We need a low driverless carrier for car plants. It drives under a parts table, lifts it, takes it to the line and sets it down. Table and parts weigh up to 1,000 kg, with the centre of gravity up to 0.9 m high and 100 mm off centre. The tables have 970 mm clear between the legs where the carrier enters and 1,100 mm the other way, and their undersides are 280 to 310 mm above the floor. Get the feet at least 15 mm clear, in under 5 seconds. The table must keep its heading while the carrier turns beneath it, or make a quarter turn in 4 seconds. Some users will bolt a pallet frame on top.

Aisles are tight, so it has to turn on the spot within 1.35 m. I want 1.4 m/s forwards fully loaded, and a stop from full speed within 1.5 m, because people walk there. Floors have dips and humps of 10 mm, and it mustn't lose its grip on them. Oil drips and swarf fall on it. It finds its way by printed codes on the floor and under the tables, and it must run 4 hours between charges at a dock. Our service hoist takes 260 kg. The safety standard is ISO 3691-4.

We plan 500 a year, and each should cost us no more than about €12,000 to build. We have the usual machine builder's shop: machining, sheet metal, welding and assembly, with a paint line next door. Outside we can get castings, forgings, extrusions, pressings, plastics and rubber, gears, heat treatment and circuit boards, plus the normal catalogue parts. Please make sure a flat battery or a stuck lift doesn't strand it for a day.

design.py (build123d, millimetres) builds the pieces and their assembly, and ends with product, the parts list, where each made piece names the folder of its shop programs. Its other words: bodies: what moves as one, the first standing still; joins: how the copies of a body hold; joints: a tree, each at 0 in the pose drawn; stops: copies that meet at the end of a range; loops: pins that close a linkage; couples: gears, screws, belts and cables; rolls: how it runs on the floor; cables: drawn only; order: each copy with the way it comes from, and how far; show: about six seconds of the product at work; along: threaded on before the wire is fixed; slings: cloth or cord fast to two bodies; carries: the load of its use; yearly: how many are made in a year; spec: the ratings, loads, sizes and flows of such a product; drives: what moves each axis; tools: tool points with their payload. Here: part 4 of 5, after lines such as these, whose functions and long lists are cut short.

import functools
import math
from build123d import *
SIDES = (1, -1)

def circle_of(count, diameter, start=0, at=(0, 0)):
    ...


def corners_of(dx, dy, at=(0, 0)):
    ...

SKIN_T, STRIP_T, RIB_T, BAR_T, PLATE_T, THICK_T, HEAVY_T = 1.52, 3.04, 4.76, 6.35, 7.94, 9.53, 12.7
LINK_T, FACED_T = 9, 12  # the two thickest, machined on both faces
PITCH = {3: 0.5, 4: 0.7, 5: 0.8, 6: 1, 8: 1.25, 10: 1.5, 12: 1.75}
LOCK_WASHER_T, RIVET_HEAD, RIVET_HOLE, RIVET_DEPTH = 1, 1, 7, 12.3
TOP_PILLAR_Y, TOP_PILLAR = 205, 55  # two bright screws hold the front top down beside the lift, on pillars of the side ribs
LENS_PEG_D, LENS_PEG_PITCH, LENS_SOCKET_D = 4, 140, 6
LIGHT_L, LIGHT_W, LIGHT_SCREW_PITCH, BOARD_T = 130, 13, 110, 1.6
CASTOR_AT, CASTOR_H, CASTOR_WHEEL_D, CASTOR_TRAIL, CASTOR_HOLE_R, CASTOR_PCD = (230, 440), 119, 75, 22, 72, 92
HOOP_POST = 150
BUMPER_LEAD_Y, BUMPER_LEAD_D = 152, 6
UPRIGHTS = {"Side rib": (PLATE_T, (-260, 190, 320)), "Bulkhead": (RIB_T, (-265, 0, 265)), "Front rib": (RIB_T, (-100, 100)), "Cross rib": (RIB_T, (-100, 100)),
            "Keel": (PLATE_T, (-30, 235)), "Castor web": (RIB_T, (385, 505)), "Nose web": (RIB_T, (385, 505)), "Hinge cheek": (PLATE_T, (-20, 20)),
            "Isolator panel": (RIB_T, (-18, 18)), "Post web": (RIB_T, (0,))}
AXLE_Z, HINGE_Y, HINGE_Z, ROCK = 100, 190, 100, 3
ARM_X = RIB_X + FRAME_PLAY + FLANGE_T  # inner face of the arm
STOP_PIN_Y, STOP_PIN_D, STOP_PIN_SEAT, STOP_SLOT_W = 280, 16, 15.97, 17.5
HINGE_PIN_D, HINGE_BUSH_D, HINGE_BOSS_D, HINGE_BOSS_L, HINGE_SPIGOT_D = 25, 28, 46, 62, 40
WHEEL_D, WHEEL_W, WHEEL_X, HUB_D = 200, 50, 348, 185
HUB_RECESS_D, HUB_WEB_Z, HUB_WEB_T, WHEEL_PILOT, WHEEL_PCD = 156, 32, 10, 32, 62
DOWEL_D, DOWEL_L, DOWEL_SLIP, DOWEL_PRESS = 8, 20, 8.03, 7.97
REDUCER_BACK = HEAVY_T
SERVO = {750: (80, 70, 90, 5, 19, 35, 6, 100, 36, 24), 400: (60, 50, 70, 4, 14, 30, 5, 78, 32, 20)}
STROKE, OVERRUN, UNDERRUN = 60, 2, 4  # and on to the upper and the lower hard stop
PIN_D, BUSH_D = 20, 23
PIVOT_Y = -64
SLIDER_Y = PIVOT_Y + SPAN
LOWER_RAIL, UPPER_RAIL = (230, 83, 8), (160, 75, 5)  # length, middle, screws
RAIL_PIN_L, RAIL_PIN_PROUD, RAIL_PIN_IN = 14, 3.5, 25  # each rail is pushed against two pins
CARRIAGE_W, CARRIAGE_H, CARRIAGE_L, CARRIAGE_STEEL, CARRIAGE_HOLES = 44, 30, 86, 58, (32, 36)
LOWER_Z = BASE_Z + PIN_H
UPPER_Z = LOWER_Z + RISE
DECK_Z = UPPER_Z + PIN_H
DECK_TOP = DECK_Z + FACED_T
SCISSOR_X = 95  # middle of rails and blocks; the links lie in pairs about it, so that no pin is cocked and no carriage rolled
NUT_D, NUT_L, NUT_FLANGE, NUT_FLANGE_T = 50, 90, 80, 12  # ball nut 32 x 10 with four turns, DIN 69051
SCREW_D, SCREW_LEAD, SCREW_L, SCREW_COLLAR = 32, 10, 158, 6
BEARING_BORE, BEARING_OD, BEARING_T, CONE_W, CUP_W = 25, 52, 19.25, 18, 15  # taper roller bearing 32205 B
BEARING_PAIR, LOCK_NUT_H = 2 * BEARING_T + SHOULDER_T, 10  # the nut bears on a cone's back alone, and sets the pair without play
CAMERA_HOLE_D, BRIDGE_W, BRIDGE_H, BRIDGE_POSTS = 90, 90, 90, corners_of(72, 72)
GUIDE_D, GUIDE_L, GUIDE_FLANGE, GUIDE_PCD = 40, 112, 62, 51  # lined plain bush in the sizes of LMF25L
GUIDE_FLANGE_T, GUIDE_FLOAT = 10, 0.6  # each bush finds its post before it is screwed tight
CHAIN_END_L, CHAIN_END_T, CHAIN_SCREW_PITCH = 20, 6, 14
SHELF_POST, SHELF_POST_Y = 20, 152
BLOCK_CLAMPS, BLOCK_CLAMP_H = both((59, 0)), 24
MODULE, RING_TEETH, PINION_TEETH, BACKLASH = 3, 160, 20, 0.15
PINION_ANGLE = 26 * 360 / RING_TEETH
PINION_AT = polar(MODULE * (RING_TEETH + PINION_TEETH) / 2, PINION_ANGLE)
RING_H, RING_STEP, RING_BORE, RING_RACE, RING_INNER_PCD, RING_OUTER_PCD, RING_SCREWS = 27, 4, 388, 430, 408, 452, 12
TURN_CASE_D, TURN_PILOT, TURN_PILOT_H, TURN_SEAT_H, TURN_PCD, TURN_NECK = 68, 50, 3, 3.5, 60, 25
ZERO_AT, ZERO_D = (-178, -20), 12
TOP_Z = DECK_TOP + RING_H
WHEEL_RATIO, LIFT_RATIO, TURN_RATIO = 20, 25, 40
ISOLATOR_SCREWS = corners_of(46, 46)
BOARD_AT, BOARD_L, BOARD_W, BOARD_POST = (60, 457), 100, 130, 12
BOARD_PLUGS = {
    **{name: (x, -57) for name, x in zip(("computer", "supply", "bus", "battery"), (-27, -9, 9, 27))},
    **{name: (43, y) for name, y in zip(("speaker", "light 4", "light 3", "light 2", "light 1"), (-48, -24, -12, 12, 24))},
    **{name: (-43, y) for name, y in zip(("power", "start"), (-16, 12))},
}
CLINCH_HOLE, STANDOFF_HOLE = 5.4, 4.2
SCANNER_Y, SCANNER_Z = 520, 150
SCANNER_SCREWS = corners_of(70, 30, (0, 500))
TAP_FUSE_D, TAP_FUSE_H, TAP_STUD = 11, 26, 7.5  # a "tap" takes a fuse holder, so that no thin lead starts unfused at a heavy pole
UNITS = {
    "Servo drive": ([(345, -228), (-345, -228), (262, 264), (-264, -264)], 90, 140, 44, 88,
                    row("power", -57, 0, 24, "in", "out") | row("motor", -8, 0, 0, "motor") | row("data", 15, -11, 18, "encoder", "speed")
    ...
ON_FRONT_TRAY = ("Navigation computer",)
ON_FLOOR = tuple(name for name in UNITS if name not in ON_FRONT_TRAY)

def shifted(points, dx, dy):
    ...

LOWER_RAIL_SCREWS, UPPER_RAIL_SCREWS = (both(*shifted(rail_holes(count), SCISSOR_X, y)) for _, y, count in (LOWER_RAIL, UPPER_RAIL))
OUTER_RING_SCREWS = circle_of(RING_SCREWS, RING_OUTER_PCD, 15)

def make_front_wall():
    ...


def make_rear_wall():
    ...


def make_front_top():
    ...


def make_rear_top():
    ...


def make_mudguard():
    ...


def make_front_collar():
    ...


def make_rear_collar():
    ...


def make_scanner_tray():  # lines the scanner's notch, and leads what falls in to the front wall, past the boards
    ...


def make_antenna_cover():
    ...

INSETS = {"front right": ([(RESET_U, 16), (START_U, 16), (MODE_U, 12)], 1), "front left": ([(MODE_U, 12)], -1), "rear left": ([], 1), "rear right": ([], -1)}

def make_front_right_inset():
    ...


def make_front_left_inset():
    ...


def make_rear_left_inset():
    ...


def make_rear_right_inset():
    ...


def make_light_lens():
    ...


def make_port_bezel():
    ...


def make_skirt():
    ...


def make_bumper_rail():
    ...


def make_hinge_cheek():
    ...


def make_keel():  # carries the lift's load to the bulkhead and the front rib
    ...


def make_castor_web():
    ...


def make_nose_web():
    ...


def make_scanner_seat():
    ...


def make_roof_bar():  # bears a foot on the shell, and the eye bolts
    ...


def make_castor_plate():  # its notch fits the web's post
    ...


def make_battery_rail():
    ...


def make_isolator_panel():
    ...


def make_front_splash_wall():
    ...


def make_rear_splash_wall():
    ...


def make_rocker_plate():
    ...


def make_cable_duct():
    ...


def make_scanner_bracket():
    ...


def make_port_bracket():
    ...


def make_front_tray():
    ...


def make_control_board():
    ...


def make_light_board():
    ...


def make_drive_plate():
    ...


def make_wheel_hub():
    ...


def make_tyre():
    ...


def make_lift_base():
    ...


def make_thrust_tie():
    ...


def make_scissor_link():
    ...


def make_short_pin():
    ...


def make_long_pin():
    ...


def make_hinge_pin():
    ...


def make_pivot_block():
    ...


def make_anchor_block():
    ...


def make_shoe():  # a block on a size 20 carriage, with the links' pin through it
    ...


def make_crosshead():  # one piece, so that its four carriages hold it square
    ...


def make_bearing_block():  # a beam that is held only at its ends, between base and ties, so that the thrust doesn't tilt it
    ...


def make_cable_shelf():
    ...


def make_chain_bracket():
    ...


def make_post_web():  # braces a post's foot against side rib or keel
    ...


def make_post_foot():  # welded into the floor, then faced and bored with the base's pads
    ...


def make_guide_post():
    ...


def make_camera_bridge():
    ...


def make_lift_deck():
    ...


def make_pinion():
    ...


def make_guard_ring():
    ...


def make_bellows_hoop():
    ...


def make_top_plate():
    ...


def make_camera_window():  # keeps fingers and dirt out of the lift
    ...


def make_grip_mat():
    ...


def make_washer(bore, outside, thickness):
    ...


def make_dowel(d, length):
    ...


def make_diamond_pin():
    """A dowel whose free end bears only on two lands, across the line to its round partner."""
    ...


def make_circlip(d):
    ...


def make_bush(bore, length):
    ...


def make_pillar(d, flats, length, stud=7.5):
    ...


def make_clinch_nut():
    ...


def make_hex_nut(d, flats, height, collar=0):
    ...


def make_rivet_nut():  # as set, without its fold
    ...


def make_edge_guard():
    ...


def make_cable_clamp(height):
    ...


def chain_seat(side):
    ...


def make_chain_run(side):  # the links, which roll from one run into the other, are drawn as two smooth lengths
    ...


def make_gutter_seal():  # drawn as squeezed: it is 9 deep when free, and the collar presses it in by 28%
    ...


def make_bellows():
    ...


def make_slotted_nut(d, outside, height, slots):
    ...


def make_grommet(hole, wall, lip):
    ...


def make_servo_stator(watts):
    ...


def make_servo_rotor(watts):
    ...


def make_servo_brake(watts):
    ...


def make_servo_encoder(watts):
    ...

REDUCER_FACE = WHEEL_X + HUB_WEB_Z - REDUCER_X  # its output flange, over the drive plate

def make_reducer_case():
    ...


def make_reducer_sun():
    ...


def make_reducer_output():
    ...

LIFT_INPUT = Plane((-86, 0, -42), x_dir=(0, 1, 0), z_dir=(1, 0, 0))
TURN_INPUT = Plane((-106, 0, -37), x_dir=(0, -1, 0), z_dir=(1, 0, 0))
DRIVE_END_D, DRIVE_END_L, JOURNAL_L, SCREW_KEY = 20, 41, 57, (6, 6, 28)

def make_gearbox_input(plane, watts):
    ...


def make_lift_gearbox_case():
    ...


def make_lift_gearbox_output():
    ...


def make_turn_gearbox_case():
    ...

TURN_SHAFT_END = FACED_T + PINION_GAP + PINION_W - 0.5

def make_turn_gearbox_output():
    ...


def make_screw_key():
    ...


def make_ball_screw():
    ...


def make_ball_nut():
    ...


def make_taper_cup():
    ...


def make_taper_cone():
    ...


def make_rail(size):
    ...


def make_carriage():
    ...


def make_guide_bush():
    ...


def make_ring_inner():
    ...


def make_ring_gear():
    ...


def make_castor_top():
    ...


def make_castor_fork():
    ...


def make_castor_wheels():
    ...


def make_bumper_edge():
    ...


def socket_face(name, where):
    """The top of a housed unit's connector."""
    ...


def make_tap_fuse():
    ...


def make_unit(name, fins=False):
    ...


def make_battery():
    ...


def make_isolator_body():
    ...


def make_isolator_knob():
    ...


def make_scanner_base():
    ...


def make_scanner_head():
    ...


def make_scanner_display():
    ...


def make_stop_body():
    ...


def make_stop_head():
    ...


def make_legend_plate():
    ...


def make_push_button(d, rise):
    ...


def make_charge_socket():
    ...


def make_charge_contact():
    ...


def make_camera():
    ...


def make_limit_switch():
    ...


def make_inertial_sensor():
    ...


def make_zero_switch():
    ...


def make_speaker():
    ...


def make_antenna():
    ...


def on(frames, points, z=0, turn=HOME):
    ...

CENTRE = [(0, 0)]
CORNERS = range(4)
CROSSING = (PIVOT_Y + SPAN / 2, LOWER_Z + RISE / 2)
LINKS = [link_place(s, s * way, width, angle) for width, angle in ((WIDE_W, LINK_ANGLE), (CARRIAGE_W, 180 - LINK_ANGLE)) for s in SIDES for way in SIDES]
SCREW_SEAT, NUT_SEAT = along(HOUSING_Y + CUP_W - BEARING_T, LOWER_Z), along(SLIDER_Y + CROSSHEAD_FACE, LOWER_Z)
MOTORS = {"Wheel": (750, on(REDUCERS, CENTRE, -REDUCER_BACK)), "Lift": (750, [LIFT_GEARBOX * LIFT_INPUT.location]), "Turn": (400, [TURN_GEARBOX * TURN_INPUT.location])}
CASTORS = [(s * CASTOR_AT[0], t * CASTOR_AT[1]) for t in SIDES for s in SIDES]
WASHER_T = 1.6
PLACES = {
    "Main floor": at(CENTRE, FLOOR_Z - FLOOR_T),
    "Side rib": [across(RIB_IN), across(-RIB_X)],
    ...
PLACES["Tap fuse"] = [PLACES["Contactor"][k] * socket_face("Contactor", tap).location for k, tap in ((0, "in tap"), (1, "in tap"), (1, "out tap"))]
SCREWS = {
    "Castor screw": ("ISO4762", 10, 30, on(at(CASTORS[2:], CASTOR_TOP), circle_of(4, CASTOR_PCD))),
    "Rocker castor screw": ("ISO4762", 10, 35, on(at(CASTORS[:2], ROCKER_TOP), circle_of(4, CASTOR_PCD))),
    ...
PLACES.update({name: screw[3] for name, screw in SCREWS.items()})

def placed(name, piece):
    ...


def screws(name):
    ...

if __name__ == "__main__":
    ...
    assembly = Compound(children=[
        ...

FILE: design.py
        *placed("Keel", make_keel()),  # Keel
        *placed("Hinge cheek", make_hinge_cheek()),  # Hinge cheek
        *placed("Nose web", make_nose_web()),  # Nose web
        *placed("Castor web", make_castor_web()),  # Castor web
        *placed("Castor plate", make_castor_plate()),  # Castor plate
        *placed("Skirt", make_skirt()),  # Skirt
        *placed("Rocker plate", make_rocker_plate()),  # Rocker plate
        *placed("Scanner seat", make_scanner_seat()),  # Scanner seat
        *placed("Roof bar", make_roof_bar()),  # Roof bar
        *placed("Front splash wall", make_front_splash_wall()),  # Front splash wall
        *placed("Rear splash wall", make_rear_splash_wall()),  # Rear splash wall
        *placed("Hinge bush", make_bush(HINGE_PIN_D, 21.5)),  # Hinge bush
        *placed("Hinge pin", make_hinge_pin()),  # Hinge pin
        *placed("Hinge circlip", make_circlip(HINGE_PIN_D)),  # Hinge circlip
        *placed("Rocker stop pin", make_dowel(STOP_PIN_D, 24)),  # Rocker stop pin
        *placed("Cable duct", make_cable_duct()),  # Cable duct
        *placed("Edge guard", make_edge_guard()),  # Edge guard
        *placed("Rivet nut", make_rivet_nut()),  # Rivet nut
        *placed("Castor top", make_castor_top()),  # Castor top
        *placed("Castor nut", make_hex_nut(10, 16, 8.4, 3)),  # Castor nut
        *placed("Castor fork", make_castor_fork()),  # Castor fork
        *placed("Castor wheels", make_castor_wheels()),  # Castor wheels
        *placed("Drive plate", make_drive_plate()),  # Drive plate
        *placed("Drive dowel", make_dowel(DOWEL_D, DOWEL_L)),  # Drive dowel
        *placed("Wheel reducer case", make_reducer_case()),  # Wheel reducer case
        *placed("Wheel reducer sun", make_reducer_sun()),  # Wheel reducer sun
        *placed("Wheel reducer output", make_reducer_output()),  # Wheel reducer output
        *placed("Wheel motor stator", make_servo_stator(750)),  # Wheel motor stator
        *placed("Wheel motor rotor", make_servo_rotor(750)),  # Wheel motor rotor
        *placed("Wheel motor brake", make_servo_brake(750)),  # Wheel motor brake
        *placed("Wheel motor encoder", make_servo_encoder(750)),  # Wheel motor encoder
        *placed("Lift motor stator", make_servo_stator(750)),  # Lift motor stator
        *placed("Lift motor rotor", make_servo_rotor(750)),  # Lift motor rotor
        *placed("Lift motor brake", make_servo_brake(750)),  # Lift motor brake
        *placed("Lift motor encoder", make_servo_encoder(750)),  # Lift motor encoder
        *placed("Turn motor stator", make_servo_stator(400)),  # Turn motor stator
        *placed("Turn motor rotor", make_servo_rotor(400)),  # Turn motor rotor
        *placed("Turn motor brake", make_servo_brake(400)),  # Turn motor brake
        *placed("Turn motor encoder", make_servo_encoder(400)),  # Turn motor encoder
        *placed("Wheel hub", make_wheel_hub()),  # Wheel hub
        *placed("Tyre", make_tyre()),  # Tyre
        *placed("Lift base", make_lift_base()),  # Lift base
        *placed("Base washer", make_washer(6.4, 10, LOCK_WASHER_T)),  # Base washer
        *placed("Base dowel", make_dowel(DOWEL_D, DOWEL_L)),  # Base dowel
        *placed("Deck dowel", make_dowel(DOWEL_D, DOWEL_L)),  # Deck dowel
        *placed("Diamond pin", make_diamond_pin()),  # Diamond pin
        *placed("Long rail", make_rail(LOWER_RAIL)),  # Long rail
        *placed("Rail", make_rail(UPPER_RAIL)),  # Rail
        *placed("Carriage", make_carriage()),  # Carriage
        *placed("Rail pin", make_dowel(DOWEL_D, RAIL_PIN_L)),  # Rail pin
        *placed("Pivot block", make_pivot_block()),  # Pivot block
        *placed("Anchor block", make_anchor_block()),  # Anchor block
        *placed("Thrust tie", make_thrust_tie()),  # Thrust tie
        *placed("Tie dowel", make_dowel(DOWEL_D, DOWEL_L)),  # Tie dowel
        *placed("Shoe", make_shoe()),  # Shoe
        *placed("Scissor link", make_scissor_link()),  # Scissor link
        *placed("Link bush", make_bush(PIN_D, 10)),  # Link bush
        *placed("Short pin", make_short_pin()),  # Short pin
        *placed("Short pin circlip", make_circlip(PIN_D)),  # Short pin circlip
        *placed("Long pin", make_long_pin()),  # Long pin
        *placed("Long pin circlip", make_circlip(PIN_D)),  # Long pin circlip
        *placed("Crosshead", make_crosshead()),  # Crosshead
        *placed("Ball screw", make_ball_screw()),  # Ball screw
        *placed("Ball nut", make_ball_nut()),  # Ball nut
        *placed("Screw key", make_screw_key()),  # Screw key
        *placed("Taper bearing outer ring", make_taper_cup()),  # Taper bearing outer ring
        *placed("Taper bearing inner ring", make_taper_cone()),  # Taper bearing inner ring
        *placed("Bearing lock nut", make_slotted_nut(BEARING_BORE, 38, LOCK_NUT_H, 4)),  # Bearing lock nut
        *placed("Bearing block", make_bearing_block()),  # Bearing block
        *placed("Lift gearbox case", make_lift_gearbox_case()),  # Lift gearbox case
        *placed("Lift gearbox output", make_lift_gearbox_output()),  # Lift gearbox output
        *placed("Lift gearbox input", make_gearbox_input(LIFT_INPUT, 750)),  # Lift gearbox input
        *placed("Limit switch", make_limit_switch()),  # Limit switch
        *placed("Inertial sensor", make_inertial_sensor()),  # Inertial sensor
        *placed("Bridge pillar", make_pillar(5, 8, BRIDGE_H)),  # Bridge pillar
        *placed("Camera bridge", make_camera_bridge()),  # Camera bridge
        *placed("Camera", make_camera()),  # Camera
        *placed("Post foot", make_post_foot()),  # Post foot
        *placed("Post web", make_post_web()),  # Post web
        *placed("Guide post", make_guide_post()),  # Guide post
        *placed("Guide bush", make_guide_bush()),  # Guide bush
        *placed("Lift deck", make_lift_deck()),  # Lift deck
        *placed("Turn gearbox case", make_turn_gearbox_case()),  # Turn gearbox case
        *placed("Turn gearbox output", make_turn_gearbox_output()),  # Turn gearbox output
        *placed("Turn gearbox input", make_gearbox_input(TURN_INPUT, 400)),  # Turn gearbox input
        *placed("Pinion", make_pinion()),  # Pinion
        *placed("Pinion washer", make_washer(6.4, 18, WASHER_T)),  # Pinion washer
        *placed("Zero switch", make_zero_switch()),  # Zero switch
        *placed("Zero switch nut", make_hex_nut(ZERO_D, 17, 4)),  # Zero switch nut
        *placed("Slewing ring inner", make_ring_inner()),  # Slewing ring inner
        *placed("Slewing ring gear", make_ring_gear()),  # Slewing ring gear
        *placed("Guard ring", make_guard_ring()),  # Guard ring
        *placed("Top plate", make_top_plate()),  # Top plate
        *placed("Camera window", make_camera_window()),  # Camera window
        *placed("Grip mat", make_grip_mat()),  # Grip mat
        *placed("Bellows", make_bellows()),  # Bellows
        *placed("Bellows hoop", make_bellows_hoop()),  # Bellows hoop
        *placed("Hoop pillar", make_pillar(6, 10, HOOP_POST, 6)),  # Hoop pillar
        *placed("Gutter seal", make_gutter_seal()),  # Gutter seal
        *placed("Deck cable clamp", make_cable_clamp(-TURN_INPUT.origin.Z)),  # Deck cable clamp
        *placed("Block cable clamp", make_cable_clamp(BLOCK_CLAMP_H)),  # Block cable clamp
        *placed("Shelf pillar", make_pillar(5, 8, SHELF_POST)),  # Shelf pillar
        *placed("Cable shelf", make_cable_shelf()),  # Cable shelf
        *placed("Chain bracket", make_chain_bracket()),  # Chain bracket
        *placed("Energy chain fixed run", make_chain_run(-1)),  # Energy chain fixed run
        *placed("Energy chain moving run", make_chain_run(1)),  # Energy chain moving run
        *placed("Battery washer", make_washer(6.4, 10, LOCK_WASHER_T)),  # Battery washer
        *placed("Battery rail", make_battery_rail()),  # Battery rail
        *placed("Isolator panel", make_isolator_panel()),  # Isolator panel
        *placed("Isolator body", make_isolator_body()),  # Isolator body
        *placed("Isolator knob", make_isolator_knob()),  # Isolator knob
        *placed("Battery", make_battery()),  # Battery
        *placed("Front tray", make_front_tray()),  # Front tray
        *placed("Clinch nut", make_clinch_nut()),  # Clinch nut
        *placed("Board standoff", make_washer(3, STANDOFF_HOLE, BOARD_POST)),  # Board standoff
        *placed("Control board", make_control_board()),  # Control board
        *placed("Servo drive", make_unit("Servo drive", fins=True)),  # Servo drive
        *placed("Safety controller", make_unit("Safety controller")),  # Safety controller
        *placed("Radio", make_unit("Radio")),  # Radio
        *placed("Navigation computer", make_unit("Navigation computer", fins=True)),  # Navigation computer
        *placed("Fuse block", make_unit("Fuse block")),  # Fuse block
        *placed("Converter", make_unit("Converter", fins=True)),  # Converter
        *placed("Contactor", make_unit("Contactor")),  # Contactor
        *placed("Precharge relay", make_unit("Precharge relay")),  # Precharge relay
        *placed("Brake chopper", make_unit("Brake chopper", fins=True)),  # Brake chopper
        *placed("Diode module", make_unit("Diode module")),  # Diode module
        *placed("Charge diode", make_unit("Charge diode")),  # Charge diode
        *placed("Tap fuse", make_tap_fuse()),  # Tap fuse
        *placed("Release battery", make_unit("Release battery")),  # Release battery
        *placed("Release relay", make_unit("Release relay")),  # Release relay
        *placed("Speaker", make_speaker()),  # Speaker
        *placed("Scanner bracket", make_scanner_bracket()),  # Scanner bracket
        *placed("Scanner tray", make_scanner_tray()),  # Scanner tray
        *placed("Scanner base", make_scanner_base()),  # Scanner base
        *placed("Scanner head", make_scanner_head()),  # Scanner head
        *placed("Scanner display", make_scanner_display()),  # Scanner display
        *placed("Port bracket", make_port_bracket()),  # Port bracket
        *placed("Port bracket washer", make_washer(6.4, 10, LOCK_WASHER_T)),  # Port bracket washer
        *placed("Port bezel", make_port_bezel()),  # Port bezel
        *placed("Charging socket", make_charge_socket()),  # Charging socket
        *placed("Charging contact", make_charge_contact()),  # Charging contact
        *placed("Power button", make_push_button(16, 2.5)),  # Power button
        *placed("Front right inset", make_front_right_inset()),  # Front right inset
        *placed("Front left inset", make_front_left_inset()),  # Front left inset
        *placed("Rear left inset", make_rear_left_inset()),  # Rear left inset
        *placed("Rear right inset", make_rear_right_inset()),  # Rear right inset
        *placed("Light board", make_light_board()),  # Light board
        *placed("Light lens", make_light_lens()),  # Light lens
        *placed("Lens grommet", make_grommet(LENS_SOCKET_D, 2 * STRIP_T, 1.2)),  # Lens grommet
        *placed("Legend plate", make_legend_plate()),  # Legend plate
        *placed("Stop button body", make_stop_body()),  # Stop button body
        *placed("Stop button head", make_stop_head()),  # Stop button head
        *placed("Stop button nut", make_slotted_nut(16, 20, 4, 6)),  # Stop button nut
        *placed("Reset button", make_push_button(16, 9)),  # Reset button
        *placed("Start button", make_push_button(16, 9)),  # Start button
        *placed("Button nut", make_slotted_nut(16, 20, 4, 6)),  # Button nut
        *placed("Service button", make_push_button(12, 5)),  # Service button
        *placed("Service button nut", make_slotted_nut(12, 16, 4, 6)),  # Service button nut
        *placed("Bumper rail", make_bumper_rail()),  # Bumper rail
        *placed("Bumper grommet", make_grommet(BUMPER_LEAD_D, 2 * STRIP_T, 1.2)),  # Bumper grommet
        *placed("Bumper edge", make_bumper_edge()),  # Bumper edge
        *placed("Front wall", make_front_wall()),  # Front wall
        *placed("Front top", make_front_top()),  # Front top
        *placed("Front collar", make_front_collar()),  # Front collar
        *placed("Top pillar", make_pillar(4, 8, TOP_PILLAR)),  # Top pillar
        *placed("Mudguard", make_mudguard()),  # Mudguard
        *placed("Rear wall", make_rear_wall()),  # Rear wall
        *placed("Rear top", make_rear_top()),  # Rear top
        *placed("Rear collar", make_rear_collar()),  # Rear collar
        *placed("Antenna cover", make_antenna_cover()),  # Antenna cover
        *placed("Antenna", make_antenna()),  # Antenna
        *screws("Castor screw"),  # Castor screw
        *screws("Rocker castor screw"),  # Rocker castor screw
        *screws("Drive plate screw"),  # Drive plate screw
        *screws("Reducer screw"),  # Reducer screw
        *screws("Wheel motor screw"),  # Wheel motor screw
        *screws("Lift motor screw"),  # Lift motor screw
        *screws("Turn motor screw"),  # Turn motor screw
        *screws("Wheel screw"),  # Wheel screw
        *screws("Base screw"),  # Base screw
        *screws("Rail screw"),  # Rail screw
        *screws("Carriage screw"),  # Carriage screw
        *screws("Pivot block screw"),  # Pivot block screw
        *screws("Nut screw"),  # Nut screw
        *screws("Tie screw"),  # Tie screw
        *screws("Shelf screw"),  # Shelf screw
        *screws("Chain screw"),  # Chain screw
        *screws("Chain bracket screw"),  # Chain bracket screw
        *screws("Lift gearbox screw"),  # Lift gearbox screw
        *screws("Switch screw"),  # Switch screw
        *screws("Sensor screw"),  # Sensor screw
        *screws("Bridge screw"),  # Bridge screw
        *screws("Camera screw"),  # Camera screw
        *screws("Guide screw"),  # Guide screw
        *screws("Turn gearbox screw"),  # Turn gearbox screw
        *screws("Pinion screw"),  # Pinion screw
        *screws("Ring screw"),  # Ring screw
        *screws("Top plate screw"),  # Top plate screw
        *screws("Window screw"),  # Window screw
        *screws("Hoop screw"),  # Hoop screw
        *screws("Hoop pillar screw"),  # Hoop pillar screw
        *screws("Guard screw"),  # Guard screw
        *screws("Battery screw"),  # Battery screw
        *screws("Isolator screw"),  # Isolator screw
        *screws("Tray screw"),  # Tray screw
        *screws("Tray unit screw"),  # Tray unit screw
        *screws("Floor unit screw"),  # Floor unit screw
        *screws("Board screw"),  # Board screw
        *screws("Scanner screw"),  # Scanner screw
        *screws("Scanner bracket screw"),  # Scanner bracket screw
        *screws("Port bracket screw"),  # Port bracket screw
        *screws("Socket screw"),  # Socket screw
        *screws("Bezel screw"),  # Bezel screw
        *screws("Cover screw"),  # Cover screw
        *screws("Light screw"),  # Light screw
        *screws("Bumper screw"),  # Bumper screw
        *screws("Side screw"),  # Side screw
        *screws("Top screw"),  # Top screw
        *screws("Top pillar screw"),  # Top pillar screw
    ])


# ---------------------------------------------------------------- the parts list

def every(*names):
    return [f"{name}-{k + 1}" for name in names for k in range(len(PLACES[name]))]


def share(k, parts, *names):
    """The k-th of so many equal shares of each piece's copies."""
    return [copy for name in names for copy in every(name)[k * len(PLACES[name]) // parts:(k + 1) * len(PLACES[name]) // parts]]


def place_of(copy):
    name, _, number = copy.rpartition("-")
    return PLACES[name][int(number) - 1]

def threads(points, d, z0, z1, male=False, pitch=None):
    return [{"male": male, "d": d, "pitch": pitch or PITCH[d], "from": [x, y, z0], "to": [x, y, z1]} for x, y in points]


def threads_on(face, points, d, depth):
    return [{**t, **{end: list(face.from_local_coords(tuple(t[end]))) for end in ("from", "to")}} for t in threads(points, d, 0, depth)]


def made(material, finish, *names):
    return {name: {"folder": name.lower().replace(" ", "_"), "material": material, "finish": finish} for name in names}


def bought(what, material, finish, grams, thread=None):
    return {"bought": what, "material": material, "finish": finish, "grams": grams, **({"threads": thread} if thread else {})}


def servo(axis):
    watts = MOTORS[axis][0]
    torque, amps, grams = {750: (2.4, 20, (1900, 650, 550, 150)), 400: (1.27, 11, (950, 300, 350, 100))}[watts]
    what = f"servo motor 48 V {watts} W, {amps} A, {torque} N m, 3000 rpm, with 24 V spring brake and 17-bit multi-turn absolute safety encoder"
    looks = (("stator", "aluminium", "black paint"), ("rotor", "steel", "bright steel"), ("brake", "steel", "dark grey paint"), ("encoder", "PA6", "black plastic"))
    return {f"{axis} motor {part}": bought(what, material, finish, g) for (part, material, finish), g in zip(looks, grams)}


def pillar(d, length, grams, stud=7.5):
    return bought(f"hexagon standoff M{d} x {length}, male and female", "steel", "zinc steel", grams, threads(CENTRE, d, 0, -stud, True) + threads(CENTRE, d, length, length - 14))


def panel_thread(d):
    return threads(CENTRE, d, -0.5, -10, True, 1)


ORANGE, BLACK = "#f2560c", "#17181a"
REDUCER = f"planetary wheel hub reducer {WHEEL_RATIO}:1, 130 N m, 6 kN radial, sealed"
LIFT_BOX = f"right-angle hypoid gearbox {LIFT_RATIO}:1, frame 80, 80 N m, hollow keyed output 20"
TURN_BOX = f"right-angle planetary gearbox {TURN_RATIO}:1, frame 70, 65 N m, keyed shaft 16 in taper rollers for 3.2 kN radial"
BALL_SCREW = "ball screw and nut 32 x 10, thread 152 long, 47 kN, with wipers"
RAIL = "profile rail and roller carriage 20, rails 160 and 230 long, 21 kN, 46 kN static"
TAPER = "taper roller bearing 32205 B, 25 x 52 x 19.25"
ENERGY_CHAIN = "energy chain 10.5 x 20 inside, R38, 11 links of 20, end links with M4 inserts"
RING = "four-point ball slewing ring bearing 388 x 486 x 27, module 3, 160 outer teeth, sealed"
CASTOR = "low twin-wheel swivel castor 75, polyurethane, 400 kg"
SCANNER = "safety laser scanner 24 V 4 W, 275 degrees, 3 m protective field"
STOP = "short-body emergency stop switch for a 16 mm hole, mushroom 30, latching, 2 NC"
MAIN_SWITCH = "four-pole battery isolator switch 60 V 150 A, lockable, with early-break auxiliary contact"
CHARGING = "docking socket 60 V 40 A, two blades"

PIECES = {
    **made("structural steel S355", f"{BLACK} paint", "Main floor", *UPRIGHTS, "Castor plate", "Scanner seat", "Roof bar", "Battery rail", "Base pad", "Post foot", "Skirt",
           "Frame arm", "Hinge boss", "Rocker plate", "Lift deck", "Bellows hoop"),
    **made("structural steel S355", "zinc steel", "Lift base", "Thrust tie"),
    **made("mild steel S235", f"{BLACK} paint", "Scanner bracket", "Port bracket", "Chain bracket"),
    **made("steel DC01", f"{ORANGE} paint", "Front wall", "Front top", "Front collar", "Mudguard", "Rear wall", "Rear top", "Rear collar"),
    **made("steel DC01", f"{BLACK} paint", "Front splash wall", "Rear splash wall", "Cable duct"),
    **made("aluminium 5052-H32", "aluminium", "Bumper rail", "Front tray", "Camera bridge", "Cable shelf"),
    **made("aluminium 5052-H32", f"{BLACK} paint", "Guard ring"),
    **made("aluminium 6061-T6", f"{BLACK} paint", "Wheel hub", "Top plate"),
    **made("acrylic", "clear", "Camera window", "Floor window"),
    **made("aluminium 7075-T6", "aluminium", "Pivot block", "Anchor block", "Bearing block", "Crosshead", "Shoe"),
    **made("aluminium 7075-T6", "black anodised aluminium", "Drive plate"),
    **made("alloy steel 42CrMo4", "blackened steel", "Scissor link"),
    **made("case-hardening steel 16MnCr5", "ground steel", "Short pin", "Long pin", "Hinge pin", "Pinion"),
    **made("hardened shaft steel", "ground steel", "Guide post"),
    **made("ABS", "black plastic", "Front right inset", "Front left inset", "Rear left inset", "Rear right inset", "Scanner tray"),
    **made("ABS", f"{ORANGE} plastic", "Antenna cover"),
    **made("ABS V0", f"{ORANGE} plastic", "Port bezel"),
    **made("PC", "#19e856 plastic", "Light lens"),
    **made("TPU", "#2a2b2e plastic", "Tyre"),
    **made("rubber NBR", "black rubber", "Grip mat"),
    **made("FR4", "green plastic", "Control board", "Light board"),
    **servo("Wheel"), **servo("Lift"), **servo("Turn"),
    "Wheel reducer case": bought(REDUCER, "steel", "black paint", 2900, threads(circle_of(4, SERVO[750][2], 45), 5, -REDUCER_BACK, 12 - REDUCER_BACK)),
    "Wheel reducer sun": bought(REDUCER, "steel", "bright steel", 200),
    "Wheel reducer output": bought(REDUCER, "steel", "bright steel", 1150, threads(circle_of(6, WHEEL_PCD), 8, REDUCER_FACE, REDUCER_FACE - 14)),
    "Lift gearbox case": bought(LIFT_BOX, "aluminium", "aluminium", 1900),
    "Lift gearbox output": bought(LIFT_BOX, "steel", "bright steel", 650),
    "Lift gearbox input": bought(LIFT_BOX, "steel", "bright steel", 350),
    "Turn gearbox case": bought(TURN_BOX, "aluminium", "black paint", 1500, threads(circle_of(4, TURN_PCD, PINION_ANGLE + 45), 5, 0, -10)),
    "Turn gearbox output": bought(TURN_BOX, "steel", "bright steel", 480, threads(CENTRE, 6, TURN_SHAFT_END, TURN_SHAFT_END - 14)),
    "Turn gearbox input": bought(TURN_BOX, "steel", "bright steel", 250),
    "Ball screw": bought(BALL_SCREW, "bearing steel", "bright steel", 1250,
                         threads(CENTRE, SCREW_D, SCREW_COLLAR, SCREW_L, True, SCREW_LEAD) + threads(CENTRE, BEARING_BORE, -JOURNAL_L, 1.5 - BEARING_PAIR, True, 1.5)),
    "Ball nut": bought(BALL_SCREW, "bearing steel", "grey steel", 950, threads(CENTRE, SCREW_D, -NUT_FLANGE_T, NUT_L - NUT_FLANGE_T, False, SCREW_LEAD)),
    "Screw key": bought("parallel key DIN 6885 A 6 x 6 x 28", "steel C45", "bright steel", 7.5),
    "Taper bearing outer ring": bought(TAPER, "bearing steel 100Cr6", "ground steel", 78),
    "Taper bearing inner ring": bought(TAPER, "bearing steel 100Cr6", "ground steel", 112),
    "Bearing lock nut": bought("self-locking slotted shaft nut M25 x 1.5", "steel", "blackened steel", 45, threads(CENTRE, BEARING_BORE, 0, LOCK_NUT_H, False, 1.5)),
    "Rail": bought(RAIL, "bearing steel", "ground steel", 415),
    "Long rail": bought(RAIL, "bearing steel", "ground steel", 595),
    "Carriage": bought(RAIL, "bearing steel", "ground steel", 300, threads(corners_of(*CARRIAGE_HOLES), 5, CARRIAGE_H, CARRIAGE_H - 6)),
    "Guide bush": bought("flanged tandem plain bearing with polymer liners, 25 x 40 x 112, tapped flange", "aluminium", "aluminium", 260,
                         threads(circle_of(4, GUIDE_PCD, 45), 5, 0, -GUIDE_FLANGE_T)),
    "Slewing ring inner": bought(RING, "alloy steel 42CrMo4", "grey steel", 4600),
    "Slewing ring gear": bought(RING, "alloy steel 42CrMo4", "grey steel", 5800, threads(OUTER_RING_SCREWS, 8, RING_H, RING_H - 16)),
    "Castor top": bought(CASTOR, "steel", "zinc steel", 750),
    "Castor nut": {"bought": "ISO7040 M10"},
    "Castor fork": bought(CASTOR, "steel", "zinc steel", 750),
    "Castor wheels": bought(CASTOR, "PA6", "#2a2b2e plastic", 450),
    "Hinge bush": bought("flanged composite bush 25 x 28 x 21.5, flange 35", "mild steel strip with sintered bronze and PTFE lining", "tin-plated steel", 25),
    "Link bush": bought("flanged composite bush 20 x 23 x 10, flange 30", "mild steel strip with sintered bronze and PTFE lining", "tin-plated steel", 11),
    "Hinge circlip": bought("shaft circlip DIN 471 25 x 1.2, groove 23.9 x 1.3", "spring steel", "blackened spring steel", 1.9),
    **{name: bought("shaft circlip DIN 471 20 x 1.2, groove 19 x 1.3", "spring steel", "blackened spring steel", 1.3) for name in ("Short pin circlip", "Long pin circlip")},
    "Rocker stop pin": {"bought": f"ISO2338 {STOP_PIN_D}x24"},
    **{name: bought(f"hardened dowel pin {DOWEL_D} m6 x {DOWEL_L}, steel, ISO 8734", "bearing steel 100Cr6", "ground steel", 7.8) for name in ("Drive dowel", "Base dowel", "Deck dowel", "Tie dowel")},
    "Rail pin": bought(f"hardened dowel pin {DOWEL_D} m6 x {RAIL_PIN_L}, steel, ISO 8734", "bearing steel 100Cr6", "ground steel", 5.5),
    "Diamond pin": bought(f"hardened diamond locating pin {DOWEL_D} m6 x {DOWEL_L}, straight, steel", "bearing steel 100Cr6", "ground steel", 6.5),
    "Bumper grommet": bought("rubber grommet for a 6 hole, bore 3.6, wall 6", "rubber", "black rubber", 0.3),
    "Lens grommet": bought("rubber grommet for a 6 hole, bore 3.6, wall 6", "rubber", "black rubber", 0.3),
    "Edge guard": bought("clip-on edge protector for 4 to 6 mm plate, 260 long", "rubber EPDM", "black rubber", 18),
    "Deck cable clamp": bought("stand-off cable clamp with M5 stud", "PA6", "black plastic", 6, threads(CENTRE, 5, 0, -7.5, True)),
    "Block cable clamp": bought("short stand-off cable clamp with M5 stud", "PA6", "black plastic", 5, threads(CENTRE, 5, 0, -7.5, True)),
    **{f"Energy chain {run} run": bought(ENERGY_CHAIN, "PA6", "black plastic", grams, threads_on(chain_seat(s), circle_of(2, CHAIN_SCREW_PITCH), 4, -CHAIN_END_T - 1.5))
       for s, run, grams in ((-1, "fixed", 26), (1, "moving", 16))},
    "Gutter seal": bought("self-adhesive EPDM sponge seal, D profile 6 x 9, 855 long", "rubber EPDM foam", "black rubber", 18),
    "Bellows": bought("round bellows of coated fabric, 613 inside, 12 to 100 high, sewn to order", "fabric", "black fabric", 110),
    "Rivet nut": bought("steel rivet nut M5 as set, head 10 x 1, for 3 to 5.5 mm sheet", "steel", "zinc steel", 2.2, threads(CENTRE, 5, 5.5 - RIVET_DEPTH, -RIVET_DEPTH)),
    **{name: bought("serrated safety washer VS 6, 6.4 x 10 x 1", "spring steel", "blackened steel", 0.36) for name in ("Base washer", "Battery washer", "Port bracket washer")},
    "Hoop pillar": pillar(6, HOOP_POST, 100, 6),
    "Bridge pillar": pillar(5, BRIDGE_H, 38),
    "Shelf pillar": pillar(5, SHELF_POST, 8),
    "Top pillar": pillar(4, TOP_PILLAR, 23),
    "Pinion washer": bought("large washer ISO 7093 M6", "steel", "zinc steel", 2.8),
    "Clinch nut": {"bought": "CLINCH M4"},
    "Board standoff": {"bought": f"STANDOFF M3x{BOARD_POST}"},
    "Battery": bought("LiFePO4 battery 48 V 40 Ah, 100 A peak, with protection board (BMS), fuse, thermistors, CAN, 24 V standby output and wake input", "steel", "dark grey paint", 18000),
    "Servo drive": bought("servo drive 48 V 25 A, 60 A peak, with CAN, brake output with a passive input for forced release, limit inputs, encoder output, safe stop 1 and two-channel safe torque off", "aluminium", "dark grey paint", 550),
    "Safety controller": bought("two-channel safety controller 24 V 4 W, with speed monitoring of two axes", "PC", "#e8c21a plastic", 350),
    "Radio": bought("industrial Wi-Fi radio 24 V 4 W", "aluminium", "dark grey paint", 220),
    "Navigation computer": bought("fanless navigation computer 24 V 20 W", "aluminium", "aluminium", 700),
    "Fuse block": bought("fuse block 58 V, fuses of 63 A, 50 A and 10 A", "PBT", "black plastic", 160),
    "Converter": bought("DC-DC converter 48 V to 24 V 240 W", "aluminium", "aluminium", 300),
    "Contactor": bought("DC contactor 48 V 150 A, 24 V coil and mirror contact on one four-pole plug", "PBT", "black plastic", 320,
                        [t for tap in ("in tap", "out tap") for t in threads_on(socket_face("Contactor", tap), CENTRE, 5, -TAP_STUD - 1)]),
    "Tap fuse": bought("terminal fuse holder with M5 stud, fuse 10 A 58 V", "PA6", "black plastic", 8, threads(CENTRE, 5, 0, -TAP_STUD, True)),
    "Charge diode": bought("ideal diode module 60 V 50 A", "aluminium", "aluminium", 90),
    "Release battery": bought("NiMH back-up battery 24 V 0.8 Ah, with its own charger, thermistor and 2 A fuse", "ABS", "dark grey plastic", 330),
    "Release relay": bought("two-channel relay module 24 V 6 A, force-guided contacts", "PC", "#e8c21a plastic", 90),
    "Precharge relay": bought("precharge relay 48 V with 22 ohm resistor, 24 V coil", "aluminium", "aluminium", 90),
    "Brake chopper": bought("brake chopper for a 48 V bus, with built-in 1 ohm resistor for 3 kJ a stop", "aluminium", "aluminium", 450),
    "Diode module": bought("redundancy diode module 48 V 10 A, two fused inputs", "aluminium", "aluminium", 70),
    "Isolator body": bought(MAIN_SWITCH, "PBT", "black plastic", 260, threads(ISOLATOR_SCREWS, 4, 0, -10)),
    "Isolator knob": bought(MAIN_SWITCH, "PA6", "red plastic", 18),
    "Speaker": bought("warning sounder 66 mm, 24 V 3 W", "steel", "black paint", 130),
    "Antenna": bought("self-adhesive antenna 2.4 and 5 GHz", "FR4", "black plastic", 3),
    "Camera": bought("code reading camera with ring light 24 V 4 W", "aluminium", "black paint", 140),
    "Inertial sensor": bought("six-axis inertial sensor 5 V", "aluminium", "aluminium", 30),
    "Limit switch": bought("inductive block sensor 24 V, 2 mm range", "PBT", "#e8c21a plastic", 10),
    "Zero switch": bought("inductive sensor M12 x 1, 24 V, 4 mm range on all metals", "brass", "nickel", 25, threads(CENTRE, ZERO_D, -8, HEAVY_T + RING_H - 2, True, 1)),
    "Zero switch nut": bought("sensor nut M12 x 1, 17 across flats", "brass", "nickel", 4.6, threads(CENTRE, ZERO_D, 0, 4, False, 1)),
    "Scanner base": bought(SCANNER, "aluminium", "#e8c21a paint", 220, threads(shifted(SCANNER_SCREWS, 0, -SCANNER_Y), 5, 0, 9)),
    "Scanner head": bought(SCANNER, "PC", "black plastic", 445),
    "Scanner display": bought(SCANNER, "PC", "#19e856 plastic", 1),
    "Charging socket": bought(CHARGING, "PA6", "black plastic", 60),
    "Charging contact": bought(CHARGING, "copper", "copper", 7),
    "Stop button body": bought(STOP, "PA6", "black plastic", 10, panel_thread(16)),
    "Stop button head": bought(STOP, "PA6", "red plastic", 6),
    "Legend plate": bought("yellow legend plate for a 16 mm emergency stop", "ABS", "#e8c21a plastic", 2),
    **{name: bought("panel ring nut M16 x 1", "PA6", "grey plastic", 0.6, threads(CENTRE, 16, 0, 4, False, 1)) for name in ("Stop button nut", "Button nut")},
    "Service button nut": bought("panel ring nut M12 x 1", "brass", "nickel", 2.5, threads(CENTRE, 12, 0, 4, False, 1)),
    "Power button": bought("push button 16 mm, momentary, ring lit, 24 V", "PC", "#b43cf0 plastic", 9, panel_thread(16)),
    "Reset button": bought("push button 16 mm, momentary, blue, 24 V", "PC", "#1f5fd0 plastic", 9, panel_thread(16)),
    "Start button": bought("push button 16 mm, momentary, green lit, 24 V", "PC", "#7dffa8 plastic", 9, panel_thread(16)),
    "Service button": bought("push button 12 mm, latching, stainless, 24 V", "stainless steel", "stainless steel", 9, panel_thread(12)),
    "Bumper edge": bought("safety switch edge 24 x 18, EPDM profile with 8k2 end resistor, bent to order", "rubber EPDM", "#26272a rubber", 480),
    **{name: {"bought": f"{standard} {'' if standard == 'TAPPING' else 'M'}{d}x{length}"} for name, (standard, d, length, _) in SCREWS.items()},
}
for name in ("Hinge circlip", "Short pin circlip", "Long pin circlip"):
    PIECES[name]["flexible"] = True
PIECES["Top screw"] = bought("hexagon socket button head screw M12 x 16, painted head", "steel", f"{ORANGE} paint", 22, threads(CENTRE, 12, 0, -SCREWS["Top screw"][2], True))
for name in ("Wheel screw", "Drive plate screw", "Reducer screw"):
    PIECES[name]["finish"] = "blackened steel"
for name, face, watts in (("Lift gearbox case", LIFT_INPUT, 750), ("Turn gearbox case", TURN_INPUT, 400)):
    PIECES[name]["threads"] = PIECES[name].get("threads", []) + threads_on(face, circle_of(4, SERVO[watts][2], 45), SERVO[watts][3], 12)

# ---------------------------------------------------------------- bodies, joins and joints

X, Y, UP, LEFT, BACK, DOWN = [1, 0, 0], [0, 1, 0], [0, 0, 1], [-1, 0, 0], [0, -1, 0], [0, 0, -1]
HANDS = ("right", "left")
OUTER_LINKS, INNER_LINKS = ([f"{pair} link {k + 1}" for k in range(4)] for pair in ("outer", "inner"))
MOTOR_CASE = ("stator", "brake", "encoder")
BASE_RAIL_SCREWS, DECK_RAIL_SCREWS = every("Rail screw")[:len(LOWER_RAIL_SCREWS)], every("Rail screw")[len(LOWER_RAIL_SCREWS):]
CROSSHEAD_CARRIAGES, CROSSHEAD_CARRIAGE_SCREWS = (share(0, 3, name) + share(1, 3, name) for name in ("Carriage", "Carriage screw"))
INSET_COPIES = [f"{corner.capitalize()} inset-1" for corner in INSETS]


def motor(axis, parts=(*MOTOR_CASE, "rotor")):
    return [f"{axis} motor {part}" for part in parts]


MOVING = {
    **{f"{hand} rocker": share(k, 2, "Frame arm", "Hinge boss", "Rocker plate", "Hinge bush", "Rocker stop pin", "Rocker castor screw", "Drive plate", "Drive dowel",
                               "Drive plate screw", "Wheel reducer case", "Reducer screw", *motor("Wheel", MOTOR_CASE), "Wheel motor screw")
       + share(k, 4, "Castor top", "Castor nut") for k, hand in enumerate(HANDS)},
    **{f"{hand} wheel": share(k, 2, "Wheel hub", "Tyre", "Wheel reducer output", "Wheel screw") for k, hand in enumerate(HANDS)},
    **{f"{hand} rotor": share(k, 2, "Wheel motor rotor", "Wheel reducer sun") for k, hand in enumerate(HANDS)},
    **{f"castor fork {k + 1}": share(k, 4, "Castor fork") for k in CORNERS},
    **{f"castor wheel {k + 1}": share(k, 4, "Castor wheels") for k in CORNERS},
    **{link: share(k, 8, "Scissor link", "Link bush") + (share(k // 2 + 2, 6, "Long pin", "Long pin circlip") if k in (0, 2) else []) for k, link in enumerate(OUTER_LINKS + INNER_LINKS)},
    "crosshead": every("Crosshead", "Ball nut", "Nut screw") + CROSSHEAD_CARRIAGES + CROSSHEAD_CARRIAGE_SCREWS + share(0, 2, "Short pin", "Short pin circlip"),
    **{f"{hand} shoe": share(k, 2, "Shoe") + share(k + 4, 6, "Carriage", "Carriage screw") + share(k + 4, 6, "Long pin", "Long pin circlip") for k, hand in enumerate(HANDS)},
    "lift screw": every("Ball screw", "Screw key", "Taper bearing inner ring", "Bearing lock nut", "Lift gearbox output"),
    "lift rotor": every("Lift motor rotor", "Lift gearbox input"),
    "deck": every("Lift deck", "Deck dowel", "Guide bush", "Guide screw", "Turn gearbox case", "Turn gearbox screw", *motor("Turn", MOTOR_CASE), "Turn motor screw", "Zero switch",
                  "Zero switch nut", "Slewing ring inner", "Ring screw", "Guard ring", "Guard screw", "Deck cable clamp")
    + share(1, 2, "Diamond pin", "Rail pin", "Short pin", "Short pin circlip", "Chain bracket", "Chain screw", "Chain bracket screw") + DECK_RAIL_SCREWS
    + every("Rail", "Pivot block", "Pivot block screw", "Energy chain moving run"),
    "turntable": every("Top plate", "Slewing ring gear", "Top plate screw", "Grip mat", "Camera window", "Window screw"),
    "pinion": every("Pinion", "Turn gearbox output", "Pinion washer", "Pinion screw"),
    "turn rotor": every("Turn motor rotor", "Turn gearbox input"),
}
BODIES = {"frame": [copy for copy in every(*PLACES) if not any(copy in body for body in MOVING.values())], **MOVING}


def joined(how, name, to):
    """Each copy of a piece to the copy of the other whose share it is."""
    return [[copy, host, how] for k, host in enumerate(every(to)) for copy in share(k, len(PLACES[to]), name)]


JOINS = [
    # MAG fillet welds on frame and rockers, which are machined afterwards; TIG seams dressed flush on the shells
    # The hinge boss is welded at its outer shoulder only, so that the arm's inner face stays flat; the rocker plate has 8 mm fillets
    *[[copy, "Main floor-1", "weld"] for copy in every(*UPRIGHTS, "Base pad", "Post foot", "Skirt")],
    *[[rib, copy, "weld"] for rib in every("Side rib") for copy in every("Front rib", "Bulkhead", "Cross rib")],
    *[[keel, copy, "weld"] for keel in every("Keel") for copy in every("Front rib", "Bulkhead")],
    *[[plate, rib, "weld"] for plate, rib in zip(every("Castor plate"), every("Side rib")[::-1])],
    *[[rail, copy, "weld"] for rail, web in zip(every("Battery rail"), every("Castor web")[::-1]) for copy in (web, "Bulkhead-1", "Cross rib-1")],
    *[[copy, bar, "weld"] for bar, web in zip(every("Roof bar"), ("Nose web", "Castor web")) for copy in every(web)],
    *[[copy, skirt, "weld"] for skirt, wall in zip(every("Skirt"), ("Front splash wall", "Rear splash wall")) for copy in every(wall)],
    *joined("weld", "Castor plate", "Castor web"), *joined("weld", "Castor plate", "Cross rib"), *joined("weld", "Castor web", "Cross rib"),
    *joined("weld", "Nose web", "Front rib"), *joined("weld", "Scanner seat", "Nose web"), *joined("weld", "Cable duct", "Side rib"),
    *joined("weld", "Hinge boss", "Frame arm"), *joined("weld", "Rocker plate", "Frame arm"),
    *joined("weld", "Front top", "Front wall"), *joined("weld", "Mudguard", "Front wall"), *joined("weld", "Rear top", "Rear wall"),
    *joined("weld", "Front collar", "Front top"), *joined("weld", "Rear collar", "Rear top"),
    *[[f"Post web-{k + 1}", copy, "weld"] for k, plate in enumerate(every("Side rib") + every("Side rib")[::-1] + every("Keel")) for copy in (plate, f"Post foot-{k % 4 + 1}")],
    *joined("press", "Hinge bush", "Hinge boss"), *joined("press", "Rocker stop pin", "Frame arm"), *joined("press", "Drive dowel", "Frame arm"),
    *joined("press", "Base dowel", "Lift base"), *joined("press", "Deck dowel", "Lift deck"), *joined("press", "Link bush", "Scissor link"),
    *joined("press", "Guide post", "Post foot"), *joined("press", "Board standoff", "Front tray"),
    *joined("press", "Clinch nut", "Front tray"), *joined("press", "Tie dowel", "Thrust tie"),
    *[[pin, plate, "press"] for k, plate in enumerate(every("Lift base", "Lift deck")) for pin in share(k, 2, "Rail pin", "Diamond pin")],
    *joined("press", "Lens grommet", "Light lens"), *joined("crimp", "Rivet nut", "Skirt"), *joined("clamp", "Edge guard", "Front rib"),
    *joined("overmould", "Tyre", "Wheel hub"),
    *joined("glue", "Grip mat", "Top plate"), *joined("glue", "Antenna", "Antenna cover"), *joined("glue", "Bellows", "Bellows hoop"), *joined("glue", "Bellows", "Guard ring"),
    *joined("glue", "Gutter seal", "Bellows hoop"),
    *joined("glue", "Floor window", "Main floor"),  # bedded in silicone
    *joined("glue", "Bumper edge", "Bumper rail"),
]


def joint(name, kind, parent, point, axis, moves=None, **more):
    return {"name": name, "type": kind, "on": parent, "moves": moves or name, "at": list(point), "axis": axis, **more}


OUTER_X, INNER_X = ([place.position.X for place in on(pairs, CENTRE, LINK_T / 2)] for pairs in (LINKS[:4], LINKS[4:]))
JOINTS = [
    *[joint(f"{hand} rocker", "hinge", "frame", (s * (ARM_X + HINGE_BOSS_L / 2), HINGE_Y, HINGE_Z), X, range=[-ROCK, ROCK]) for s, hand in zip(SIDES, HANDS)],
    *[joint(f"{hand} {part}", "hinge", f"{hand} rocker", (s * (WHEEL_X + WHEEL_W / 2), 0, AXLE_Z), X) for s, hand in zip(SIDES, HANDS) for part in ("wheel", "rotor")],
    *[joint(f"castor fork {k + 1}", "hinge", f"{HANDS[k]} rocker" if y > 0 else "frame", (x, y, CASTOR_H - 18), UP) for k, (x, y) in enumerate(CASTORS)],
    *[joint(f"castor wheel {k + 1}", "hinge", f"castor fork {k + 1}", place.position, X) for k, place in enumerate(PLACES["Castor wheels"])],
    joint("lift", "slide", "frame", (0, 0, DECK_Z), UP, "deck", range=[-STROKE - UNDERRUN, OVERRUN]),
    joint("crosshead", "slide", "frame", (0, SLIDER_Y, LOWER_Z), Y),
    *[joint(link, "hinge", "frame", (x, PIVOT_Y, LOWER_Z), X) for link, x in zip(OUTER_LINKS, OUTER_X)],
    *[joint(link, "hinge", "crosshead", (x, SLIDER_Y, LOWER_Z), X) for link, x in zip(INNER_LINKS, INNER_X)],
    *[joint(f"{hand} shoe", "slide", "deck", (s * SCISSOR_X, SLIDER_Y, UPPER_Z), Y) for s, hand in zip(SIDES, HANDS)],
    joint("lift screw", "hinge", "frame", SCREW_SEAT.position, Y),
    joint("lift rotor", "hinge", "frame", MOTORS["Lift"][1][0].position, X),
    joint("turntable", "hinge", "deck", (0, 0, TOP_Z), UP),
    joint("pinion", "hinge", "deck", (*PINION_AT, DECK_TOP), UP),
    joint("turn rotor", "hinge", "deck", MOTORS["Turn"][1][0].position, X),
]
LOOPS = [{"between": pair, "at": list(point), "axis": X} for k, (outer, inner) in enumerate(zip(OUTER_LINKS, INNER_LINKS)) for pair, point in (
    ([inner, "deck"], (INNER_X[k], PIVOT_Y, UPPER_Z)),
    ([outer, f"{HANDS[k // 2]} shoe"], (OUTER_X[k], SLIDER_Y, UPPER_Z)),
    ([OUTER_LINKS[k - k % 2], inner], (INNER_X[k], *CROSSING)))]
COUPLES = [
    *[{"follows": f"{hand} rotor", "drive": f"{hand} wheel", "ratio": WHEEL_RATIO, "between": share(k, 2, "Wheel reducer sun", "Wheel reducer output"), "unit": True} for k, hand in enumerate(HANDS)],
    {"follows": "lift screw", "drive": "crosshead", "ratio": -360 / SCREW_LEAD, "between": ["Ball screw-1", "Ball nut-1"], "unit": True},
    {"follows": "lift rotor", "drive": "lift screw", "ratio": LIFT_RATIO, "between": ["Lift gearbox input-1", "Lift gearbox output-1"], "unit": True},
    {"follows": "pinion", "drive": "turntable", "ratio": -RING_TEETH / PINION_TEETH, "between": ["Pinion-1", "Slewing ring gear-1"]},
    {"follows": "turn rotor", "drive": "pinion", "ratio": TURN_RATIO, "between": ["Turn gearbox input-1", "Turn gearbox output-1"], "unit": True},
]

# ---------------------------------------------------------------- order of assembly


def first(copies):
    return [{"put": copies}]


def put(copies, way=UP, travel=350):
    return [{"put": copies, "from": list(way), "travel": travel}]


def axis_of(copy, sign=1):
    return tuple(round(sign * v, 6) + 0.0 for v in place_of(copy).z_axis.direction)


def fit(copies, travel=None, sign=1):
    """Each copy along its own axis; a screw from just over its length away."""
    ways = {}
    for copy in copies:
        ways.setdefault((axis_of(copy, sign), travel or SCREWS[copy.rpartition("-")[0]][2] + 1), []).append(copy)
    return [step for (way, far), same in ways.items() for step in put(same, way, far)]


def singly(copies, way=UP):
    return [step for copy in copies for step in put([copy], way)]


def module(name, steps, way=UP, travel=350):
    return [{"group": name, "steps": steps}] + put(["@" + name], way, travel)


def led_in(name, steps, *path):
    """A module that leaves its place by several straight moves."""
    return [{"group": name, "steps": steps}, {"put": ["@" + name], "path": list(path)}]


def corner_steps(k):
    way = axis_of(INSET_COPIES[k])
    buttons = (["Reset button-1", "Start button-1", "Service button-1"], ["Service button-2"], [], [])[k]
    nuts = (["Button nut-1", "Button nut-2", "Service button nut-1"], ["Service button nut-2"], [], [])[k]
    return (module(f"corner {k + 1}", first([INSET_COPIES[k]]) + put(share(k, 4, "Legend plate"), way, 30) + put(share(k, 4, "Stop button body", "Stop button head"), way, 60)
                   + fit(buttons, 60) + fit(share(k, 4, "Stop button nut") + nuts, 30), way, 80)
            + fit(share(k, 4, "Lens grommet"), 20) + put(share(k, 4, "Light board"), way, 30) + fit(share(k, 4, "Light screw")) + put(share(k, 4, "Light lens"), way, 30))


def drive_steps(k):
    out, inward = (X, LEFT)[k], (LEFT, X)[k]
    return (module(f"{HANDS[k]} drive", first(share(k, 2, "Drive plate")) + put(share(k, 2, "Wheel reducer case", "Wheel reducer sun", "Wheel reducer output"), out, 40)
                   + fit(share(k, 2, "Reducer screw")) + put(share(k, 2, *motor("Wheel")), inward, 60) + fit(share(k, 2, "Wheel motor screw")), out)
            + fit(share(k, 2, "Drive plate screw"))
            + module(f"{HANDS[k]} tyred wheel", first(share(k, 2, "Wheel hub")) + [{"put": share(k, 2, "Tyre"), "in_place": "poured"}], out, 80) + fit(share(k, 2, "Wheel screw")))


def rocker_steps(k):
    out = (X, LEFT)[k]
    return led_in(f"{HANDS[k]} welded rocker", first(share(k, 2, "Frame arm")) + put(share(k, 2, "Hinge boss"), out, 30) + put(share(k, 2, "Rocker plate"), DOWN, 100)
                  + fit(share(k, 2, "Hinge bush"), 30) + fit(share(k, 2, "Drive dowel"), 30), [0, 0, 25], [0, 38, 0], [0, 0, 300])


def bushed_link(k):
    return module(f"bushed link {k + 1}", first(share(k, 8, "Scissor link")) + fit(share(k, 8, "Link bush"), 30))


SCREW_UNIT = (first(every("Ball screw")) + put(share(0, 2, "Taper bearing outer ring", "Taper bearing inner ring"), Y, 120) + put(every("Bearing block"), Y, 120)
              + put(share(1, 2, "Taper bearing outer ring", "Taper bearing inner ring"), Y, 120) + fit(every("Bearing lock nut"), 80) + fit(every("Screw key", "Block cable clamp"), 40)
              + module("nut unit", first(every("Crosshead")) + put(every("Ball nut"), Y, 100) + fit(every("Nut screw")), BACK, 130)
              + put(every("Lift gearbox case", "Lift gearbox output", "Lift gearbox input"), Y, 60) + fit(every("Lift gearbox screw"))
              + put(every(*motor("Lift")), LEFT, 60) + fit(every("Lift motor screw")))
# In service the lift motor comes out alone, with the front shell off: 36 to the left, 46 up, 34 forward, and up past the bellows
LIFT_BASE = (first(every("Lift base")) + fit(every("Base dowel") + share(0, 2, "Diamond pin", "Rail pin"), 30) + put(every("Long rail")) + fit(BASE_RAIL_SCREWS)
             + put(CROSSHEAD_CARRIAGES[::2], Y, 240) + put(CROSSHEAD_CARRIAGES[1::2], Y, 240) + put(every("Anchor block"))
             + put(every("Limit switch", "Inertial sensor")) + fit(every("Switch screw", "Sensor screw"))
             + module("screw drive", SCREW_UNIT) + fit(CROSSHEAD_CARRIAGE_SCREWS) + put(every("Thrust tie")) + fit(every("Tie dowel"), 30) + fit(every("Tie screw")))
SCISSORS = ([step for k in range(8) for step in bushed_link(k)]
            + fit(every("Short pin")[:2] + every("Long pin")[:4], 95) + fit(every("Short pin circlip")[:2] + every("Long pin circlip")[:4], 10))
CAMERA_UNIT = first(every("Camera bridge")) + fit(every("Camera"), 30) + fit(every("Camera screw"))
CHAIN_UNIT = first(every("Energy chain fixed run", "Energy chain moving run")) + put(["Chain bracket-1"], LEFT, 20) + put(["Chain bracket-2"], X, 20) + fit(every("Chain screw"))
DECK = (first(every("Lift deck")) + fit(every("Deck dowel") + share(1, 2, "Diamond pin", "Rail pin"), 30) + put(every("Rail"), DOWN) + fit(DECK_RAIL_SCREWS)
        + put(share(2, 3, "Carriage"), Y, 170) + put(every("Pivot block"), DOWN) + fit(every("Pivot block screw")) + put(every("Shoe"), DOWN) + fit(share(2, 3, "Carriage screw"))
        + put(every("Zero switch"), DOWN, 60) + fit(every("Zero switch nut", "Deck cable clamp"), 40)
        + module("turning drive", first(every("Turn gearbox case", "Turn gearbox output", "Turn gearbox input")) + put(every(*motor("Turn")), LEFT, 50) + fit(every("Turn motor screw")), DOWN)
        + fit(every("Turn gearbox screw")) + singly(every("Pinion", "Pinion washer")) + fit(every("Pinion screw"))
        + module("chain unit", CHAIN_UNIT, DOWN) + fit(share(1, 2, "Chain bracket screw")))
PORT_UNIT = (first(every("Port bezel")) + fit(every("Power button"), 40) + fit(["Button nut-3"], 40) + put(every("Port bracket"), Y, 40) + fit(every("Bezel screw"))
             + put(every("Charging socket", "Charging contact"), Y, 60) + fit(every("Socket screw")))
FRONT_ELECTRICS = (first(every("Front tray")) + fit(every("Clinch nut"), 10) + put(every(*ON_FRONT_TRAY), UP, 80) + fit(every("Tray unit screw"))
                   + fit(every("Board standoff"), 20, -1) + put(every("Control board"), UP, 80) + fit(every("Board screw")))
ORDER = (
    first(every("Main floor")) + put(every("Base pad", "Post foot")) + singly(every(*UPRIGHTS)) + [{"put": every("Battery rail"), "path": [[0, -10, 0], [0, 0, 300]]}]
    + singly(every("Castor plate", "Scanner seat", "Roof bar", "Cable duct", "Skirt", "Front splash wall", "Rear splash wall"))
    + rocker_steps(0) + rocker_steps(1) + fit(every("Hinge pin"), 120) + fit(every("Hinge circlip"), 10) + fit(every("Rocker stop pin"), 30, -1)
    + fit(every("Edge guard", "Rivet nut", "Floor window"), 20) + put(every("Guide post"))
    + [step for k in CORNERS for step in put(share(k, 4, "Castor top", "Castor fork", "Castor wheels"), DOWN, 130)] + fit(every("Castor screw", "Rocker castor screw"))
    + [{"put": every("Castor nut")[3::4], "path": [[0, 0, -13], [44, 0, 0], [0, 30, 0], [0, 0, -110]]}] + [step for k in range(3) for step in fit(every("Castor nut")[k::4], 120)]
    + module("lift base unit", LIFT_BASE) + fit(every("Base washer"), 120) + fit(every("Base screw")) + SCISSORS + fit(every("Hoop pillar", "Top pillar"), 20)
    + fit(every("Bridge pillar"), 20) + module("camera unit", CAMERA_UNIT) + fit(every("Bridge screw"))
    + fit(every("Shelf pillar"), 20) + put(every("Cable shelf")) + fit(every("Shelf screw"))
    + led_in("front electrics", FRONT_ELECTRICS, [0, 0, 50], [0, 50, 0], [0, 0, 300]) + fit(every("Tray screw"))
    + put(every(*ON_FLOOR, "Speaker")) + fit(every("Floor unit screw")) + fit(every("Tap fuse"), 20)
    + [{"put": every("Isolator body", "Isolator knob"), "path": [[-30, 0, 0], [0, 0, 200]]}] + fit(every("Isolator screw"))
    # The guide bushes are on their posts and the deck is pinned to the scissors before the bushes are screwed up to it
    + put(every("Guide bush")) + module("deck unit", DECK) + fit(share(0, 2, "Chain bracket screw"))
    + [{"put": [copy], "path": [[-s * SCISSOR_X, 0, 0], [0, -250, 0], [0, 0, 150]]} for copy, s in zip(every("Short pin")[2:], SIDES)]
    + fit(every("Long pin")[4:], 100) + fit(every("Short pin circlip")[2:] + every("Long pin circlip")[4:], 10) + fit(every("Guide screw"))
    + drive_steps(0) + drive_steps(1)
    # The slewing ring is shifted in its screw holes to set the backlash
    + put(every("Slewing ring inner", "Slewing ring gear")) + fit(every("Ring screw"))
    + module("guard unit", first(every("Bellows hoop")) + put(["Gutter seal-1"], Y, 300) + put(["Gutter seal-2"], BACK, 300) + singly(every("Bellows", "Guard ring")))
    + fit(every("Guard screw", "Hoop screw", "Hoop pillar screw"))
    + module("top unit", first(every("Top plate")) + put(every("Camera window"), DOWN, 20) + fit(every("Window screw")))
    + fit(every("Top plate screw")) + put(every("Grip mat"))
    + module("scanner unit", first(every("Scanner bracket")) + put(every("Scanner tray")) + put(every("Scanner base", "Scanner head", "Scanner display"), UP, 50) + fit(every("Scanner screw")))
    + fit(every("Scanner bracket screw"))
    + [step for k in CORNERS for step in corner_steps(k)]
    + [step for k, way in enumerate((Y, BACK)) for step in put(share(k, 2, "Bumper rail"), way, 460) + fit(share(k, 2, "Bumper screw", "Bumper grommet"), 10)
       + put(share(k, 2, "Bumper edge"), way, 460)]
    # The battery slides in last but for the charging port and the shells, and is changed the same way
    + put(every("Battery"), BACK, 500) + fit(every("Battery washer"), 20) + fit(every("Battery screw"))
    + module("charging port", PORT_UNIT) + fit(every("Port bracket washer"), 20) + fit(every("Port bracket screw"))
    # Each shell slides in under the raised lifting plate, and drops over its seal
    + led_in("front shell", first(every("Front wall")) + singly(every("Front top", "Mudguard")) + put(every("Front collar"), DOWN), [0, 0, 65], [0, 650, 0])
    + led_in("rear shell", first(every("Rear wall")) + put(every("Rear top")) + put(every("Rear collar"), DOWN)
             + module("antenna unit", first(every("Antenna cover")) + put(every("Antenna"), DOWN, 20)) + fit(every("Cover screw")), [0, 0, 65], [0, -650, 0])
    + fit(every("Top screw", "Top pillar screw", "Side screw")))


# ---------------------------------------------------------------- harness

def socket(copy, where):
    """A cable's end on a copy: a named connector of a housed unit or of the control board, or a face."""
    name = copy.rpartition("-")[0]
    if name in UNITS:
        where = socket_face(name, where)
    elif name == "Control board":
        where = Plane((*BOARD_PLUGS[where], BOARD_T))
    return next(body for body, copies in BODIES.items() if copy in copies), place_of(copy) * where.location
